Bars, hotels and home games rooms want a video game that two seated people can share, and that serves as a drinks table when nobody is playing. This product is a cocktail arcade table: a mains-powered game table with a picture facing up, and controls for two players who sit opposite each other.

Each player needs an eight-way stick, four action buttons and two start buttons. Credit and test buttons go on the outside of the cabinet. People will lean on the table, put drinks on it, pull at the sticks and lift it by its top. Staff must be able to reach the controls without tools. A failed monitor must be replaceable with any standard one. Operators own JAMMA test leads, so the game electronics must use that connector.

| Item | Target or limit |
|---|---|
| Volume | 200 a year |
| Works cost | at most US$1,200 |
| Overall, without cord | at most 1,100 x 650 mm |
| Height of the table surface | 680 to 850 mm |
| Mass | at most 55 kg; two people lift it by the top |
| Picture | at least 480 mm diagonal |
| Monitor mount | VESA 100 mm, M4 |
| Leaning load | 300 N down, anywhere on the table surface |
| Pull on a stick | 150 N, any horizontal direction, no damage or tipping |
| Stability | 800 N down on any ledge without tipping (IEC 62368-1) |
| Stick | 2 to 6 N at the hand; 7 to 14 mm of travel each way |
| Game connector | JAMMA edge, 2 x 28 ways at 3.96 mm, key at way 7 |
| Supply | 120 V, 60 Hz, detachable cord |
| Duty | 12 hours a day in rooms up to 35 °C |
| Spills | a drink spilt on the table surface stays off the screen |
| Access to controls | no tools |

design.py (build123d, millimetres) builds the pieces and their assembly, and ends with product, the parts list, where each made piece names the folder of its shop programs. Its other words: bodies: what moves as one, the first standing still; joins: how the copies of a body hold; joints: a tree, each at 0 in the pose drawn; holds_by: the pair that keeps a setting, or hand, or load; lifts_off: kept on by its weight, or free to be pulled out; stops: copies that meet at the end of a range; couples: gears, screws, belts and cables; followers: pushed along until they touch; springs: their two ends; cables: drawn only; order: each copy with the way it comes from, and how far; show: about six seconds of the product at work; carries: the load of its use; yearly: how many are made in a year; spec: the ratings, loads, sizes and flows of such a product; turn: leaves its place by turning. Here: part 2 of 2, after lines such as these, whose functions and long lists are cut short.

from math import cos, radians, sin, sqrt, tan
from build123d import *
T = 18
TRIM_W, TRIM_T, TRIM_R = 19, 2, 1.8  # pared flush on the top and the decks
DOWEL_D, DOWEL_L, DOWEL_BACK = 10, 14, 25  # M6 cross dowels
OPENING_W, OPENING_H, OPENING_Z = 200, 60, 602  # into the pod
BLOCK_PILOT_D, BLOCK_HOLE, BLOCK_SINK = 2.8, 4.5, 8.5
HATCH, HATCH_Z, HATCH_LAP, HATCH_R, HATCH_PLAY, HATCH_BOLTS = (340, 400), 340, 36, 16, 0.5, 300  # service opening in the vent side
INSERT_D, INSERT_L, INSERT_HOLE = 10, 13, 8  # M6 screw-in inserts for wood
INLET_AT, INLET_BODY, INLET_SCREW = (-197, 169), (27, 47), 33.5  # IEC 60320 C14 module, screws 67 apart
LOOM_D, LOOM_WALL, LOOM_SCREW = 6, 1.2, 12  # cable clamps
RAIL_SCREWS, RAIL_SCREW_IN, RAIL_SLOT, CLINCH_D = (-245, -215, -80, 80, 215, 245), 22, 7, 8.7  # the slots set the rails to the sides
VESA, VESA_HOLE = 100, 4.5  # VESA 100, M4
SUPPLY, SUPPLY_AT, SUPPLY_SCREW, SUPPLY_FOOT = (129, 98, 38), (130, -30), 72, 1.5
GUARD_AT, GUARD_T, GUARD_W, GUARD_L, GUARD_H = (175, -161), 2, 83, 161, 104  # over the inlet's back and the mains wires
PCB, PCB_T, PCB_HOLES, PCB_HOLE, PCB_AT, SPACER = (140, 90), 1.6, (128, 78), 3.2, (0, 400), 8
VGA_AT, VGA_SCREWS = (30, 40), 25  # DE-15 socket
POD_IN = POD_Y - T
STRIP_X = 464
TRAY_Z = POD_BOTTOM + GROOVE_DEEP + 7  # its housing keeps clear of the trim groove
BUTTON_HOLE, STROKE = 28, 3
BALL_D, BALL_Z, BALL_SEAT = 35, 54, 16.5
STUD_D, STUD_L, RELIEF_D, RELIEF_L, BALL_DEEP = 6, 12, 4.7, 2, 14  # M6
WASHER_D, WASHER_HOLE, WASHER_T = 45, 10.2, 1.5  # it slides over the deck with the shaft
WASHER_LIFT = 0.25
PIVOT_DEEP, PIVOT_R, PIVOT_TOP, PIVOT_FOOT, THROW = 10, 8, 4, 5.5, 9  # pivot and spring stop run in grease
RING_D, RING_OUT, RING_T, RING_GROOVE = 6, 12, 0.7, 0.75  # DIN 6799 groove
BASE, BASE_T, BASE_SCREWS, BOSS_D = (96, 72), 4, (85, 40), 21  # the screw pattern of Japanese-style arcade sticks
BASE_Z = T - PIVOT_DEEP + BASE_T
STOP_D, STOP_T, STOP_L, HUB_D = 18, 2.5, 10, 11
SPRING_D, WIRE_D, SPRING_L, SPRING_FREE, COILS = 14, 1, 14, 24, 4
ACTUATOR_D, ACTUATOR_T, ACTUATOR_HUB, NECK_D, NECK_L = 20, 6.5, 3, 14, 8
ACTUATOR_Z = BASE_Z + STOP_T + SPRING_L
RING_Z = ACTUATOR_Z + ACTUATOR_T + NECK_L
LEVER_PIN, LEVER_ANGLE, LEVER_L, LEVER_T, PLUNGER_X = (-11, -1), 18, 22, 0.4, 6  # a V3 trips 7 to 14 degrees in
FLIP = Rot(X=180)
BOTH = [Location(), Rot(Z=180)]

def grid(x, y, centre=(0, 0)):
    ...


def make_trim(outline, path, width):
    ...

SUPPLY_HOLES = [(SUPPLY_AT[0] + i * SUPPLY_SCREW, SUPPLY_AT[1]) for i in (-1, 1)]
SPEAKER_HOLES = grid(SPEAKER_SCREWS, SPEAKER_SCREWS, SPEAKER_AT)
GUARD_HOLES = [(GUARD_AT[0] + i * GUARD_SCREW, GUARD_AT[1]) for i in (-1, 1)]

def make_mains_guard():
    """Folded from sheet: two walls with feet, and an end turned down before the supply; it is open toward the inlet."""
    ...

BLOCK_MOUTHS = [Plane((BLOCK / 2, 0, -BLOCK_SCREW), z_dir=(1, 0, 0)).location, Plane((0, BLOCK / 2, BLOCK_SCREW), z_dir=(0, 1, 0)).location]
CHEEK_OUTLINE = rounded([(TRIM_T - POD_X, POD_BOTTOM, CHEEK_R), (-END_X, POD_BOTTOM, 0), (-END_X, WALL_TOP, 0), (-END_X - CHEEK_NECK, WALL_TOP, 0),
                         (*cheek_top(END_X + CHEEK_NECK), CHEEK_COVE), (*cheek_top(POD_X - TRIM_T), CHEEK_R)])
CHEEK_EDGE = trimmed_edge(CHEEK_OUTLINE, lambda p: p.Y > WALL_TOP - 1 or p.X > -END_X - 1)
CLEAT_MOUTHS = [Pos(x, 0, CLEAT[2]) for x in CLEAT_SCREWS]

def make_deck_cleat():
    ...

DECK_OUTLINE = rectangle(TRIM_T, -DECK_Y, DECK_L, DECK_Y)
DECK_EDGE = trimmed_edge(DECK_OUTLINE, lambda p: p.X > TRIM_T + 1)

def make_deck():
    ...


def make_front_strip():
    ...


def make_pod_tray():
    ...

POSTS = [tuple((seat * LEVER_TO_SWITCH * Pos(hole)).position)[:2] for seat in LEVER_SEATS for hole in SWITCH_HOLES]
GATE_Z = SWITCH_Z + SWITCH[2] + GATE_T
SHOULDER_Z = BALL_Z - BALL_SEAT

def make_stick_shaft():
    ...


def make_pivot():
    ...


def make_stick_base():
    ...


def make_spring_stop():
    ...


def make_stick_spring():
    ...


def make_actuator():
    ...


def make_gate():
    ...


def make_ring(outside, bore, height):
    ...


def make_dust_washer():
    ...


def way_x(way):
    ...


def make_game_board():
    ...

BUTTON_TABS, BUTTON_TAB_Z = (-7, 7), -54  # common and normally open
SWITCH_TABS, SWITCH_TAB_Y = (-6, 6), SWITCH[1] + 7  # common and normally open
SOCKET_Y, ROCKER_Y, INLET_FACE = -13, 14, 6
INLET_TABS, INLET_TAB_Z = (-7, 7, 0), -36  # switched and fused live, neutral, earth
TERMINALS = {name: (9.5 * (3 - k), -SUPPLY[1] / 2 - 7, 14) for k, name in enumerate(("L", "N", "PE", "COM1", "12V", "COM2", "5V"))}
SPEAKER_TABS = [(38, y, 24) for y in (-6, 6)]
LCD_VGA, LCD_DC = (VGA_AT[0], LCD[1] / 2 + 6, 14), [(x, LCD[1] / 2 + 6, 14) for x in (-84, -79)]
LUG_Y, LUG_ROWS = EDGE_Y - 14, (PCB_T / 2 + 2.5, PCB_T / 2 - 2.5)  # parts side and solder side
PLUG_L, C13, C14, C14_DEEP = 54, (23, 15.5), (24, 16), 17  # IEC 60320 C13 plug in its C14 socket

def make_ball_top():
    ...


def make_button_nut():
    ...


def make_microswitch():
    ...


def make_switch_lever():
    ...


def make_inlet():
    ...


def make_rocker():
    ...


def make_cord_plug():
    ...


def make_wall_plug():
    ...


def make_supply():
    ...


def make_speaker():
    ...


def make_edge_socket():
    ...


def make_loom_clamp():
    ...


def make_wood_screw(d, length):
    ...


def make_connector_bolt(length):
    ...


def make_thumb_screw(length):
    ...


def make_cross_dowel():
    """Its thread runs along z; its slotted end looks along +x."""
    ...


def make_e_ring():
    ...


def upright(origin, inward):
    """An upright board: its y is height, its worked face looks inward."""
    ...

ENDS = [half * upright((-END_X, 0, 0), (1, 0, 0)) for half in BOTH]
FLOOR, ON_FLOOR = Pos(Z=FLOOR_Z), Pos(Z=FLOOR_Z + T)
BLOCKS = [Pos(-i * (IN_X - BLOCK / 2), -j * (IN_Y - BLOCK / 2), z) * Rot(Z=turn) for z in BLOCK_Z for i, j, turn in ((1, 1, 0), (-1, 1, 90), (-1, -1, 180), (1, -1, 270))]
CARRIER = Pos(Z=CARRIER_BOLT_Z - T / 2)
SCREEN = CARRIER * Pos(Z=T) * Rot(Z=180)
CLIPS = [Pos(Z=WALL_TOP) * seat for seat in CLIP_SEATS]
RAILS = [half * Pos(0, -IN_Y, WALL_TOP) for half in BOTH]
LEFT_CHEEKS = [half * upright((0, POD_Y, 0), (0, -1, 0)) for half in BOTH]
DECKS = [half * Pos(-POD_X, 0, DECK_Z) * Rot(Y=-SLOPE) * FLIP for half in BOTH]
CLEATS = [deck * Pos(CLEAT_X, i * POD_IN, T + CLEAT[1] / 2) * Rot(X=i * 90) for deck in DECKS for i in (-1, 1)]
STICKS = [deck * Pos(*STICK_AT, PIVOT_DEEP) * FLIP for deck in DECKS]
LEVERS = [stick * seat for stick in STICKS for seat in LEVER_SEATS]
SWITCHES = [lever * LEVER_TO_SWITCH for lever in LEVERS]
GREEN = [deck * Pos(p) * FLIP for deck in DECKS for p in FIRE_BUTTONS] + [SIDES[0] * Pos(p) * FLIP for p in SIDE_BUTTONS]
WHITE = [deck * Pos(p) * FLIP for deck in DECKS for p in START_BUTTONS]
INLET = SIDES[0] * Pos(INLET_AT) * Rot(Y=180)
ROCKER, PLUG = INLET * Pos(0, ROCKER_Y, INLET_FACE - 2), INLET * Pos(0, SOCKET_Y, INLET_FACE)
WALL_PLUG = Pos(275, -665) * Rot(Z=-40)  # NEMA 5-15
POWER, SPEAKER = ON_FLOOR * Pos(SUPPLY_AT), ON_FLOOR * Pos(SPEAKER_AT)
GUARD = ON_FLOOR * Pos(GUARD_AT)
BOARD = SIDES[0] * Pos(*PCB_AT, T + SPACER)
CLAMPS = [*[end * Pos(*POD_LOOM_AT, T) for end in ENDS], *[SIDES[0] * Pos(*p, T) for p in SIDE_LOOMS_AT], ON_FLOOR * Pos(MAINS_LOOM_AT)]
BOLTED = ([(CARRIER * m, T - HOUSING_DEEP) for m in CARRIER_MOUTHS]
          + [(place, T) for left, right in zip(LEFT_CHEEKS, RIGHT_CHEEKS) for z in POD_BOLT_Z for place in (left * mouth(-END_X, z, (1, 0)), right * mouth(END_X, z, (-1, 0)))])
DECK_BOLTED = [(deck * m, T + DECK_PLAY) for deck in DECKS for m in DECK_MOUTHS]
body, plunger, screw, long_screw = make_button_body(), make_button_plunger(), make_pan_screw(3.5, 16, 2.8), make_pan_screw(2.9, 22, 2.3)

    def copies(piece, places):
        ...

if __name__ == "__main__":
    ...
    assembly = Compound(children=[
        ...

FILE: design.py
        *copies(make_trim(CHEEK_OUTLINE, CHEEK_EDGE, TRIM_W), LEFT_CHEEKS + [half * upright((0, -POD_IN, 0), (0, -1, 0)) for half in BOTH]),  # Cheek trim
        *copies(make_front_strip(), [half * upright((-STRIP_X, 0, 0), (1, 0, 0)) for half in BOTH]),  # Front strip
        *copies(make_pod_tray(), [half * Pos(Z=TRAY_Z) for half in BOTH]),  # Pod tray

        *copies(make_deck_cleat(), CLEATS),  # Deck cleat
        *copies(make_wood_screw(4, 30), [cleat * m * Pos(Z=4 - BLOCK_SINK / 2) for cleat in CLEATS for m in CLEAT_MOUTHS]),  # Cleat screw
        *copies(make_deck(), DECKS),  # Deck
        *copies(make_trim(DECK_OUTLINE, DECK_EDGE, T), DECKS),  # Deck trim
        *copies(make_cross_dowel(), [m * Pos(Z=-DOWEL_BACK) for m, _ in BOLTED + DECK_BOLTED]),  # Cross dowel
        *copies(make_connector_bolt(50), [m * Pos(Z=wall) for m, wall in BOLTED]),  # Connector bolt
        *copies(make_thumb_screw(50), [m * Pos(Z=wall) for m, wall in DECK_BOLTED]),  # Deck screw
        *copies(make_stick_base(), STICKS),  # Stick base
        *copies(screw, [stick * Pos(*p, -BASE_Z) * FLIP for stick in STICKS for p in grid(*BASE_SCREWS)]),  # Base screw
        *copies(make_stick_shaft(), STICKS),  # Stick shaft
        *copies(make_ball_top(), [stick * Pos(Z=BALL_Z) for stick in STICKS]),  # Ball top
        *copies(make_dust_washer(), [stick * Pos(Z=PIVOT_DEEP + WASHER_LIFT) for stick in STICKS]),  # Dust washer
        *copies(make_pivot(), STICKS),  # Pivot
        *copies(make_spring_stop(), [stick * Pos(Z=-BASE_Z) for stick in STICKS]),  # Spring stop
        *copies(make_stick_spring(), [stick * Pos(Z=-ACTUATOR_Z) for stick in STICKS]),  # Stick spring
        *copies(make_actuator(), [stick * Pos(Z=-ACTUATOR_Z) for stick in STICKS]),  # Actuator
        *copies(make_e_ring(), [stick * Pos(Z=-RING_Z - RING_T) for stick in STICKS]),  # E-ring
        *copies(make_microswitch(), SWITCHES),  # Microswitch
        *copies(make_switch_lever(), LEVERS),  # Switch lever
        *copies(make_gate(), [stick * Pos(Z=-GATE_Z) for stick in STICKS]),  # Gate
        *copies(long_screw, [stick * Pos(*p, -GATE_Z) * FLIP for stick in STICKS for p in POSTS]),  # Switch screw
        *copies(body, GREEN),  # Green button
        *copies(plunger, GREEN),  # Green plunger
        *copies(body, WHITE),  # White button
        *copies(plunger, WHITE),  # White plunger
        *copies(make_button_nut(), [button * Pos(Z=-T) * FLIP for button in GREEN + WHITE]),  # Button nut
        INLET * make_inlet(),  # Inlet-1
        ROCKER * make_rocker(),  # Inlet rocker-1
        *copies(make_wood_screw(3, 16), [INLET * Pos(0, i * INLET_SCREW, INLET_FACE - 1) for i in (-1, 1)]),  # Inlet screw
        PLUG * make_cord_plug(),  # Cord plug-1
        WALL_PLUG * make_wall_plug(),  # Wall plug-1
        POWER * make_supply(),  # Power supply-1
        *copies(screw, [ON_FLOOR * Pos(*p, SUPPLY_FOOT) for p in SUPPLY_HOLES]),  # Supply screw
        SPEAKER * make_speaker(),  # Speaker-1
        *copies(screw, [ON_FLOOR * Pos(*p, 2) for p in SPEAKER_HOLES]),  # Speaker screw
        GUARD * make_mains_guard(),  # Mains guard-1
        *copies(screw, [ON_FLOOR * Pos(*p, GUARD_T) for p in GUARD_HOLES]),  # Guard screw
        BOARD * make_game_board(),  # Game board-1
        *copies(make_ring(7, PCB_HOLE, SPACER), [BOARD * Pos(*p, -SPACER) for p in grid(*PCB_HOLES)]),  # Board spacer
        *copies(long_screw, [BOARD * Pos(*p, PCB_T) for p in grid(*PCB_HOLES)]),  # Board screw
        BOARD * make_edge_socket(),  # Edge socket-1
        *copies(make_loom_clamp(), CLAMPS),  # Loom clamp
        *copies(screw, [clamp * Pos(LOOM_SCREW, 0, 2 * LOOM_WALL) for clamp in CLAMPS]),  # Clamp screw
    ])


# ---- The product ----

def at(place, *point):
    return [round(v, 3) for v in (place * Pos(*point)).position]


def way(place, *vector):
    return [round(v, 5) for v in (place * Pos(*vector)).position - place.position]


def named(piece, first, last=None):
    return [f"{piece}-{k}" for k in range(first, (last or first) + 1)]


def put(copies, direction, travel):
    return {"put": copies, "from": direction, "travel": travel}


def group(name, first, *steps):
    return {"group": name, "steps": [{"put": first}, *steps]}


def trimmed(name, panel, trim, *steps):
    return group(name, [panel], {"put": [trim], "in_place": "wound"}, *steps)  # tapped into its groove from one end


X, Y, Z = [1, 0, 0], [0, 1, 0], [0, 0, 1]
BACK_X, BACK_Y, BACK_Z = [-1, 0, 0], [0, -1, 0], [0, 0, -1]
DECK_NAMES = named("Deck", 1, 2)
BUTTONS = ([(f"Green button-{k}", f"Green plunger-{k}", f"Button nut-{k}", place) for k, place in enumerate(GREEN, 1)]
           + [(f"White button-{k}", f"White plunger-{k}", f"Button nut-{len(GREEN) + k}", place) for k, place in enumerate(WHITE, 1)])
POD_BUTTONS, SERVICE_BUTTONS = [BUTTONS[:4] + BUTTONS[10:12], BUTTONS[4:8] + BUTTONS[12:]], BUTTONS[8:10]


def fit_buttons(buttons):
    return [step for body, plunger, nut, place in buttons for step in (put([body, plunger], way(place, 0, 0, 1), 60), put([nut], way(place, 0, 0, -1), 40))]


def build_pod(n):
    half, first = BOTH[n - 1], 4 * n + 1
    left, right = way(half, 0, 1, 0), way(half, 0, -1, 0)

    def cleat(k, inward):
        return put([f"Deck cleat-{k}"], inward, 5), put(named("Cleat screw", 2 * k - 1, 2 * k), inward, 35)

    return [
        trimmed(f"right cheek {n}", f"Right cheek-{n}", f"Cheek trim-{n + 2}", *cleat(2 * n, left)),
        trimmed(f"pod {n}", f"Left cheek-{n}", f"Cheek trim-{n}", *cleat(2 * n - 1, right),
                put([f"Front strip-{n}"], right, 10), put([f"Pod tray-{n}"], right, 10), put([f"@right cheek {n}"], right, 10)),
        put([f"@pod {n}"], way(half, -1, 0, 0), 30),
        *[{"put": [f"Cross dowel-{first + k}", f"Cross dowel-{first + k + 2}"], "path": [[40 * v for v in inward], [0, 0, 160]]} for k, inward in enumerate((right, left))],
        put(named("Connector bolt", first, first + 3), way(half, 1, 0, 0), 55)]


def fit_deck(n):
    """A deck goes in last, and comes out the same way for service: forward a little, up, and out over the front strip."""
    stick, half, i = STICKS[n - 1], BOTH[n - 1], n - 1
    up, down = way(stick, 0, 0, 1), way(stick, 0, 0, -1)
    return [
        group(f"joystick {n}", [f"Stick base-{n}"], put([f"Pivot-{n}"], up, 15), put([f"Stick shaft-{n}"], up, 60),
              *[put([f"{piece}-{n}"], down, 40) for piece in ("Spring stop", "Stick spring", "Actuator")], put([f"E-ring-{n}"], way(stick, -1, 0, 0), 15),
              *[put([f"Microswitch-{k}", f"Switch lever-{k}"], down, 25) for k in range(4 * i + 1, 4 * n + 1)],
              put([f"Gate-{n}"], down, 15), put(named("Switch screw", 8 * i + 1, 8 * n), down, 25)),
        trimmed(f"deck {n}", DECK_NAMES[i], f"Deck trim-{n}", put(named("Cross dowel", 2 * n + 11, 2 * n + 12), down, 20),
                put([f"@joystick {n}"], down, 60), put(named("Base screw", 4 * i + 1, 4 * n), down, 20),
                put([f"Dust washer-{n}"], up, 50), put([f"Ball top-{n}"], up, 15), *fit_buttons(POD_BUTTONS[i])),
        {"put": [f"@deck {n}"], "path": [way(stick, -4, 0, 0), [0, 0, 32.5], way(half, -200, 0, 0)]},
        put([f"Deck screw-{2 * n - 1}"], way(half, 0, 1, 0), 55), put([f"Deck screw-{2 * n}"], way(half, 0, -1, 0), 55)]

def through_hatch(copies, place, travel):
    """The way out: along the place's z, to the middle of the cabinet, and through the service opening."""
    x, y, z = at(place, 0, 0, travel)
    return {"put": copies, "path": [way(place, 0, 0, travel), [-x, -y, HATCH_Z - z], [0, 400, 0]]}


ORDER = [  # the wiring is no step here: looms are laid before their clamps are screwed down, and a deck is wired before it goes in
    trimmed("vent side", "Vent side-1", "Side trim-2", put(named("Hatch insert", 1, 4), BACK_Y, 20)),
    trimmed("inlet side", "Inlet side-1", "Side trim-1", put(named("Board spacer", 1, 4), Y, 10), put(["Game board-1"], Y, 10), put(named("Board screw", 1, 4), Y, 25)),
    {"put": ["End panel-1"]}, put(["Floor-1", "Screen carrier-1"], X, 10), put(["End panel-2"], X, 10), put(["@vent side"], Y, 10), put(["@inlet side"], BACK_Y, 20),
    put(named("Cross dowel", 1, 4), Z, 70), put(named("Connector bolt", 1, 2), BACK_X, 55), put(named("Connector bolt", 3, 4), X, 55),
    put(named("Corner block", 1, 4), Z, 600), put(named("Corner block", 5, 8), Z, 230),
    *[put([f"Block screw-{8 * j + k}", f"Block screw-{8 * j + k + 4}"], way(BLOCKS[k - 1] * m, 0, 0, 1), 55) for j, m in enumerate(BLOCK_MOUTHS) for k in range(1, 5)],
    *build_pod(1), *build_pod(2),
    put(["Inlet-1", "Inlet rocker-1"], BACK_Y, 40), put(named("Inlet screw", 1, 2), BACK_Y, 20), *fit_buttons(SERVICE_BUTTONS),
    through_hatch(["Power supply-1"], POWER, 60), through_hatch(named("Supply screw", 1, 2), POWER, 60),
    through_hatch(["Speaker-1"], SPEAKER, 60), through_hatch(named("Speaker screw", 1, 4), SPEAKER, 60), through_hatch(["Edge socket-1"], BOARD * Rot(X=90), 15),
    *[through_hatch([f"{piece}-{n}"], clamp, 30) for n, clamp in enumerate(CLAMPS, 1) for piece in ("Loom clamp", "Clamp screw")],
    through_hatch(["Mains guard-1"], GUARD, 130), through_hatch(named("Guard screw", 1, 2), GUARD, 130),
    put(["LCD case-1", "LCD screen-1"], Z, 50), *[through_hatch(named(piece, 1, 4), CARRIER * FLIP, 30) for piece in ("VESA washer", "VESA screw")],
    *[group(f"rail {n}", [f"Top rail-{n}"], put(named("Rail nut", 3 * n - 2, 3 * n), way(rail, 0, 1, 0), 5)) for n, rail in enumerate(RAILS, 1)],
    trimmed("top", "Top-1", "Top trim-1", put(["@rail 1"], BACK_Z, 10), put(["@rail 2"], BACK_Z, 10), put(named("Rail screw", 1, 2 * len(RAIL_SCREWS)), BACK_Z, 20), put(["Window seal-1"], Z, 5)),
    put(["@top"], Z, 45), put(named("Top bolt", 1, 3), BACK_Y, 30), put(named("Top bolt", 4, 6), Y, 30),
    group("glass", ["Glass-1"], *[put([f"Glass cushion-{n}"], way(clip, 1, 0, 0), 15) for n, clip in enumerate(CLIPS, 1)]),
    put(["@glass"], Z, 10), *[put([f"Glass clip-{n}"], way(clip, 1, 0, 0), 35) for n, clip in enumerate(CLIPS, 1)],
    *[{"put": [f"Clip screw-{n}"], "path": [[0, 0, -14.7], way(clip, 30, 0, -30)]} for n, clip in enumerate(CLIPS, 1)],
    *fit_deck(1), *fit_deck(2), put(["Hatch-1"], Y, 15), put(named("Hatch screw", 1, 4), Y, 30),
    put(["Cord plug-1", "Wall plug-1"], BACK_Y, 20)]


def node(place, point, direction):
    return ["cabinet", at(place, *point), way(place, *direction)]


def wire(colour, *nodes, d=1.5):
    return {"d": d, "finish": f"{colour} plastic", "through": list(nodes)}


def lug(number, row):
    """The start of a wire at a JAMMA way; row 0 is the parts side."""
    return node(BOARD, (way_x(number), LUG_Y, LUG_ROWS[row]), (0, -1, 0))


def bundled(k, count, d):
    """Where wire k lies among those that fill a clamp."""
    reach, turn = (LOOM_D - d) / 2 * sqrt((k + 1) / count), radians(137.5 * k)
    return reach * cos(turn), reach * sin(turn)

def clamped(clamp, a, b):
    return [node(clamp, (a, y, LOOM_D / 2 + LOOM_WALL + b), (0, 1, 0)) for y in (-15, 15)]


def loom(n, k):
    """Wire k of a pod's loom: up through its clamp, round the slack that lets the deck come out, and through the end panel."""
    a, b = bundled(k, 11, 1.5)
    return [node(CLAMPS[n], (a, -230, 110 + b), (0, 0.5, -1)), *clamped(CLAMPS[n], a, b), node(ENDS[n], (a - 40, OPENING_Z - 40 + b, 120), (0, 0, 1)),
            node(ENDS[n], (a + 40, OPENING_Z - 20 + b, 120), (0, 0, -1)), node(ENDS[n], (a, OPENING_Z - 18 + b, 0), (0, 0, -1))]


def from_edge(k):
    """Wire k of the supply and speaker loom, down through the clamp under the socket."""
    return backward(clamped(CLAMPS[2], *bundled(k, 7, 2)))


def button_tab(button, k):
    """The way to a button's common (0) or normally open (1) tab."""
    return [node(button, (BUTTON_TABS[k], 0, BUTTON_TAB_Z), (0, 0, 1))]


def switch_tab(switch, k):
    """The way to a microswitch's tab, from under the gate."""
    return [node(switch, (SWITCH_TABS[k], SWITCH_TAB_Y + 10, -16), (0, 0, 1)), node(switch, (SWITCH_TABS[k], SWITCH_TAB_Y, 0), (0, -1, 0))]


def backward(nodes):
    return [[body, point, [-v for v in heading]] for body, point, heading in reversed(nodes)]


def pod_wires(n):
    """A signal wire to each switch of a pod, and the chain of grounds."""
    def from_loom(k, nodes):
        x, y, _ = nodes[0][1]
        forward = way(BOTH[n], -1, 0, 0)
        return [*loom(n, k), ["cabinet", [x - 16 * forward[0], y, TRAY_Z + T + 9], forward], *nodes]

    tabs = [[switch_tab(SWITCHES[4 * n + j], k) for j in (1, 0, 3, 2)] + [button_tab(b[3], k) for b in POD_BUTTONS[n]] for k in (0, 1)]
    ways = [(number, n) for number in (18, 21, 19, 20, 22, 23, 24, 25)] + [(17, 0), (17, 1)]  # up, right, down, left, four buttons, two starts
    grounds = tabs[0][:4] + tabs[0][8:] + tabs[0][4:8]
    return ([wire("yellow", lug(*w), *from_loom(k, tab)) for k, (tab, w) in enumerate(zip(tabs[1], ways))]
            + [wire("black", lug(27, n), *from_loom(10, grounds[0]))] + [wire("black", *backward(a), *b) for a, b in zip(grounds, grounds[1:])])


def terminal(name):
    return node(POWER, TERMINALS[name], (0, 1, -1))


CABLES = [
    wire("black", node(PLUG, (0, 0, PLUG_L), (0, 0, 1)), ["cabinet", [192, -356, 105], [-0.3, -0.3, -1]], ["cabinet", [135, -405, 14], [-0.5, -1, -0.5]],
         ["cabinet", [114, -495, 3.5], [0.1, -1, 0]], node(WALL_PLUG, (-15, 0, 11), (1, 0, 0)), d=7),
    *[wire(colour, node(INLET, (INLET_TABS[k], SOCKET_Y, INLET_TAB_Z), (0, 0, -1)), *clamped(CLAMPS[5], *bundled(k, 3, 2.8)), terminal(name), d=2.8)
      for k, (colour, name) in enumerate((("brown", "L"), ("blue", "N"), ("green", "PE")))],  # their insulated receptacles are left out
    *[wire(colour, lug(number, 0), *from_edge(k), terminal(name), d=2) for k, (colour, number, name) in enumerate(
        (("black", 1, "COM2"), ("black", 2, "COM2"), ("red", 3, "5V"), ("red", 4, "5V"), ("orange", 6, "12V")))],
    *[wire(colour, *backward([terminal(name)]), *clamped(CLAMPS[4], *bundled(k, 2, 2)), node(SCREEN, LCD_DC[k], (0, -1, 0)), d=2)
      for k, (colour, name) in enumerate((("black", "COM1"), ("orange", "12V")))],
    wire("black", node(BOARD, (VGA_AT[0], PCB[1] / 2 + 6, PCB_T + 6), (0, 1, 0)), *clamped(CLAMPS[3], 0, 0),
         node(SCREEN, LCD_VGA, (0, -1, 0)), d=6),  # the VGA lead; its plugs and their thumbscrews are left out
    *[wire("white", lug(10, row), *from_edge(5 + row), node(SPEAKER, point, (-1, 0, 0))) for row, point in enumerate(SPEAKER_TABS)],
    *[wire("grey", lug(number, 0), *button_tab(button[3], 1)) for number, button in zip((16, 15), SERVICE_BUTTONS)],  # credit, test
    *[wire("black", lug(28, row), *button_tab(button[3], 0)) for row, button in enumerate(SERVICE_BUTTONS)],
    *pod_wires(0), *pod_wires(1)]

BLACK, RED, GREEN_PLASTIC = "#1b1b1d paint", "#c8242b plastic", "#2fb872 plastic"


def made(names, material, finish, **more):
    return {name: {"folder": name.lower().replace(" ", "_"), "material": material, "finish": finish, **more} for name in names.split(", ")}


def bought(names, what, finish=None, material=None, **more):
    return {name: {"bought": what, **({"finish": finish, "material": material} if finish else {}), **more} for name in names.split(", ")}


def thread(male, d, pitch, start, end, xy=(0, 0)):
    return {"male": male, "d": d, "pitch": pitch, "from": [*xy, start], "to": [*xy, end]}


GREEN_BUTTON, WHITE_BUTTON = (f"arcade push button switch 28 mm, {colour}, with return spring and microswitch 5 A" for colour in ("green", "white"))
MICROSWITCH, INLET_UNIT = "microswitch V3 5 A with sprung hinge lever, 1 N at the plunger", "mains inlet IEC C14 250 V 10 A with rocker switch and 3 A fuse"
MONITOR = "open-frame LCD display 21.5 inch, VGA, VESA 100, 12 V 24 W"

product = {
    "name": "Two-sided cocktail arcade table",
    "yearly": 200,
    "pieces": {
        **made("Inlet side, Vent side, Hatch, End panel, Floor, Screen carrier, Top, Left cheek, Right cheek, Front strip, Pod tray, Deck", "MDF", BLACK),
        **made("Corner block, Deck cleat", "pine", "pine"),
        **made("Glass clip", "steel DC01", "black paint"),
        **made("Top rail", "galvanised steel DX51D", "zinc steel"),
        **made("Stick base", "PA6-GF30", "black plastic"),
        **made("Stick shaft", "steel C45", "nickel", threads=[thread(True, STUD_D, 1, SHOULDER_Z + RELIEF_L, SHOULDER_Z + STUD_L)]),
        **made("Dust washer", "acetal (POM)", "black plastic"),
        **made("Pivot", "acetal (POM)", "white plastic"),
        **made("Spring stop", "acetal (POM)", "white plastic"),
        **made("Stick spring", "spring steel", "steel"),
        **made("Actuator", "acetal (POM)", "white plastic"),
        **made("Gate", "acetal (POM)", "black plastic"),
        **made("Game board", "FR4", "green plastic"),
        **made("Mains guard", "PVC", "black plastic"),
        **bought("Side trim, Top trim, Cheek trim, Deck trim", "T-moulding strip 19 mm with barbed spine, flexible PVC, cut from the roll", RED, "TPE"),
        **bought("Glass", "tempered glass 10 mm, polished edges", "clear", "glass"),
        **bought("Glass cushion", "EPDM sponge U-channel for 10 mm glass, cut from the roll", "black rubber", "foam"),
        **bought("Window seal", "soft closed-cell foam sealing tape 6 x 3, self-adhesive, cut from the roll", "black rubber", "foam"),
        **bought("Ball top", "arcade ball knob 35 mm, green, with moulded-in M6 brass thread", "#14c814 plastic", "ABS", threads=[thread(False, STUD_D, 1, -BALL_SEAT, BALL_DEEP - BALL_SEAT)]),
        **bought("Cleat screw", "WOOD 4x30"),
        **bought("Block screw", "WOOD 4x50"),
        **bought("Inlet screw", "WOOD 3x16", "blackened steel", "steel"),
        **bought("Clip screw", "pan head wood screw 3x16, hexalobular socket T10", "blackened steel", "steel", threads=[thread(True, 3, -1.35, 0, -16)]),
        **bought("Rail screw, Base screw, Supply screw, Speaker screw, Guard screw, Clamp screw", "TAPPING 3.5x16"),
        **bought("Switch screw, Board screw", "TAPPING 2.9x22"),
        **bought("VESA screw", "ISO7045 M4x25"),
        **bought("VESA washer", "ISO7089 M4"),
        **bought("Rail nut", "CLINCH M6"),
        **bought("E-ring", "DIN6799 6"),
        **bought("Hatch insert", "flanged screw-in insert for wood, M6 x 13", "zinc steel", "zinc", threads=[thread(True, INSERT_D, -2.5, 0, -INSERT_L), thread(False, 6, 1, 1, -INSERT_L)]),
        **bought("Hatch screw", "knurled thumb screw M6x25 with collar", "blackened steel", "steel", threads=[thread(True, 6, 1, 0, -25)]),
        **bought("Deck screw", "knurled thumb screw M6x50 with collar", "blackened steel", "steel", threads=[thread(True, 6, 1, -20, -50)]),
        **bought("Top bolt", "furniture connector bolt M6x25, hex socket, with locking patch", "blackened steel", "steel", threads=[thread(True, 6, 1, 0, -25)]),
        **bought("Connector bolt", "furniture connector bolt M6x50, hex socket, with locking patch", "blackened steel", "steel", threads=[thread(True, 6, 1, -20, -50)]),
        **bought("Cross dowel", "cross dowel barrel nut M6, 10 x 14", "zinc steel", "steel", threads=[thread(False, 6, 1, -5, 5)]),
        **bought("Green button", GREEN_BUTTON, GREEN_PLASTIC, "PA6", grams=18, threads=[thread(True, 27.6, 2, -4, -30)]),
        **bought("Green plunger", GREEN_BUTTON, GREEN_PLASTIC, "PA6", grams=3),
        **bought("White button", WHITE_BUTTON, "white plastic", "PA6", grams=18, threads=[thread(True, 27.6, 2, -4, -30)]),
        **bought("White plunger", WHITE_BUTTON, "white plastic", "PA6", grams=3),
        **bought("Button nut", "ring nut for 28 mm arcade button", "black plastic", "PA6", threads=[thread(False, 27.6, 2, 0, 7)]),
        **bought("Microswitch", MICROSWITCH, "black plastic", "PBT-GF30 V0", grams=6),
        **bought("Switch lever", MICROSWITCH, "stainless steel", "stainless steel 304"),
        **bought("Inlet, Inlet rocker", INLET_UNIT, "black plastic", "PA6 V0"),
        **bought("Cord plug", "mains cord 3 x 18 AWG, moulded IEC C13 plug", "black plastic", "PVC"),
        **bought("Wall plug", "mains cord 3 x 18 AWG, moulded NEMA 5-15 plug", "black plastic", "PVC"),
        **bought("LCD case", MONITOR, "zinc steel", "steel", grams=2800, threads=[thread(False, 4, 0.7, 0, 10, p) for p in grid(VESA, VESA)]),
        **bought("LCD screen", MONITOR, "#232a3c plastic", "glass", grams=1200),
        **bought("Power supply", "enclosed switching power supply 120 V in, 5 V 4 A and 12 V 3 A out, overload protected, with mounting feet and covered terminals", "aluminium", "aluminium 5052-H32", grams=440),
        **bought("Speaker", "loudspeaker 100 mm, 8 ohm 5 W", "blackened steel", "steel", grams=300),
        **bought("Edge socket", "JAMMA card edge connector 2 x 28 ways, 3.96 mm, keyed at way 7, solder lugs", "blue plastic", "PBT-GF30 V0"),
        **bought("Board spacer", "nylon spacer 7 x 3.2 x 8", "white plastic", "PA6"),
        **bought("Loom clamp", "nylon cable clamp 6 mm", "white plastic", "PA6")},
    "bodies": {
        "cabinet": [], "rocker": ["Inlet rocker-1"],
        **{f"stick {n}": [f"{piece}-{n}" for piece in ("Stick shaft", "Ball top", "Pivot", "Actuator", "E-ring")] for n in (1, 2)},
        **{f"stop {n}": [f"Spring stop-{n}"] for n in (1, 2)},
        **{f"washer {n}": [f"Dust washer-{n}"] for n in (1, 2)},
        **{f"lever {n}": [f"Switch lever-{n}"] for n in range(1, 9)},
        **{f"plunger {n}": [button[1]] for n, button in enumerate(BUTTONS, 1)}},
    "joins": [
        *[[side, panel, "glue"] for side in ("Inlet side-1", "Vent side-1") for panel in ("End panel-1", "End panel-2", "Floor-1")],
        *[[end, "Floor-1", "glue"] for end in named("End panel", 1, 2)],
        *[[f"{cheek}-{n}", f"{board}-{n}", "glue"] for n in (1, 2) for cheek in ("Left cheek", "Right cheek") for board in ("Front strip", "Pod tray")],
        *[[trim, panel, "press"] for trim, panel in zip(
            ["Top trim-1", *named("Side trim", 1, 2), *named("Cheek trim", 1, 4), *named("Deck trim", 1, 2)],
            ["Top-1", "Inlet side-1", "Vent side-1", *named("Left cheek", 1, 2), *named("Right cheek", 1, 2), *DECK_NAMES])],
        *[[f"Corner block-{k + 1}", wall, "glue"] for k in range(8) for wall in (("Inlet side-1", "Vent side-1")[k % 4 // 2], f"End panel-{1 + (k % 4 in (1, 2))}")],
        ["Window seal-1", "Top-1", "glue"],
        *[[f"Glass cushion-{n}", "Glass-1", "clamp"] for n in range(1, 7)],  # pushed on, then squeezed by its screwed clip
        *[[f"Ball top-{n}", f"Stick shaft-{n}", "glue"] for n in (1, 2)],  # screwed tight, with thread locker
        *[[f"Deck cleat-{2 * n - 1 + k}", f"{cheek}-{n}", "glue"] for n in (1, 2) for k, cheek in enumerate(("Left cheek", "Right cheek"))],
        *[[f"Cross dowel-{13 + k}", DECK_NAMES[k // 2], "glue"] for k in range(4)],  # lined up on the bench, so that they stay so in a loose deck
        *[[f"Rail nut-{k + 1}", f"Top rail-{k // 3 + 1}", "press"] for k in range(6)],  # self-clinching
        ["Cord plug-1", "Inlet-1", "press"], ["Edge socket-1", "Game board-1", "press"]],  # plugged in, and held by sprung contacts
    "joints": [
        {"name": "power", "type": "hinge", "on": "cabinet", "moves": "rocker", "at": at(ROCKER, 0, 0, 0), "axis": way(ROCKER, 1, 0, 0), "range": [0, 20], "holds_by": ["Inlet rocker-1", "Inlet-1"]},
        *[{"name": f"joystick {n}", "type": "ball", "on": "cabinet", "moves": f"stick {n}", "at": at(stick, 0, 0, 0), "axis": way(stick, 0, 0, 1),
           "range": {"tilt": [-THROW, THROW], "lean": [-THROW, THROW], "turn": [-180, 180]}} for n, stick in enumerate(STICKS, 1)],
        *[{"name": f"centring {n}", "type": "slide", "on": f"stick {n}", "moves": f"stop {n}", "at": at(stick, 0, 0, -BASE_Z), "axis": way(stick, 0, 0, -1),
           "range": [0, STOP_T + SPRING_L - STOP_L - ACTUATOR_HUB]} for n, stick in enumerate(STICKS, 1)],  # the stop is also free to turn on the shaft
        *[{"name": f"washer {n}", "type": "ball", "on": f"stick {n}", "moves": f"washer {n}", "at": at(stick, 0, 0, PIVOT_DEEP + WASHER_LIFT + WASHER_T / 2), "axis": way(stick, 0, 0, 1),
           "range": [-THROW, THROW], "lifts_off": True} for n, stick in enumerate(STICKS, 1)],
        *[{"name": f"switch {n}", "type": "hinge", "on": "cabinet", "moves": f"lever {n}", "at": at(lever, 0, 0, 0), "axis": way(lever, 0, 0, 1), "range": [0, LEVER_ANGLE + 2]} for n, lever in enumerate(LEVERS, 1)],
        *[{"name": f"button {n}", "type": "slide", "on": "cabinet", "moves": f"plunger {n}", "at": at(button[3], 0, 0, 0), "axis": way(button[3], 0, 0, -1), "range": [0, STROKE]} for n, button in enumerate(BUTTONS, 1)]],
    "stops": [{"joint": f"joystick {n}.{swing}", "at": end, "between": [f"Actuator-{n}", f"Gate-{n}"]} for n in (1, 2) for swing in ("tilt", "lean") for end in (-THROW, THROW)],
    "couples": [{"follows": f"washer {n}.{swing}", "drive": f"joystick {n}.{swing}", "ratio": -1, "between": [f"Dust washer-{n}", deck]}  # the deck keeps the washer flat
                for n, deck in enumerate(DECK_NAMES, 1) for swing in ("tilt", "lean")],
    "followers": [
        *[{"joint": f"centring {n}", "between": [f"Spring stop-{n}", f"Stick base-{n}"], "toward": -1} for n in (1, 2)],
        *[{"joint": f"switch {k + 1}", "between": [f"Switch lever-{k + 1}", f"Actuator-{k // 4 + 1}"], "toward": -1} for k in range(8)]],
    "springs": [{"copy": f"Stick spring-{n}", "from": [f"stick {n}", at(stick, 0, 0, -ACTUATOR_Z)], "to": [f"stop {n}", at(stick, 0, 0, SPRING_L - ACTUATOR_Z)]} for n, stick in enumerate(STICKS, 1)],
    "cables": CABLES,
    "order": ORDER,
    "show": [
        {"move": {"power": 20}, "seconds": 0.3}, {"move": {"power": 0}, "seconds": 0.3}, {"light": True, "seconds": 0.5},
        {"move": {"button 9": STROKE}, "seconds": 0.3}, {"move": {"button 9": 0, "button 11": STROKE}, "seconds": 0.4},
        {"move": {"button 11": 0, "joystick 1.tilt": THROW, "button 1": STROKE}, "seconds": 0.6}, {"move": {"joystick 1.tilt": -THROW, "button 1": 0, "button 2": STROKE}, "seconds": 0.8},
        {"move": {"joystick 1.tilt": 0, "joystick 1.lean": THROW, "button 2": 0, "button 3": STROKE}, "seconds": 0.6}, {"move": {"joystick 1.lean": -THROW, "button 3": 0, "button 4": STROKE}, "seconds": 0.8},
        {"move": {"joystick 1.lean": 0, "button 4": 0, "joystick 2.tilt": THROW - 0.1, "joystick 2.lean": THROW - 0.1, "button 5": STROKE}, "seconds": 0.7},
        {"move": {"joystick 2.tilt": 0, "joystick 2.lean": 0, "button 5": 0}, "seconds": 0.6}],
    "carries": [{"on": ["Glass-1"], "newtons": 300}],
    "spec": {"size": [965, None, 765], "volts": 120, "watts": 50, "mates": [["Screen carrier-1", "VESA 100"]],
             "loads": [{"on": "Ball top-1", "newtons": 150, "way": X}, {"on": "Deck-1", "newtons": 300, "way": BACK_Z}]}}
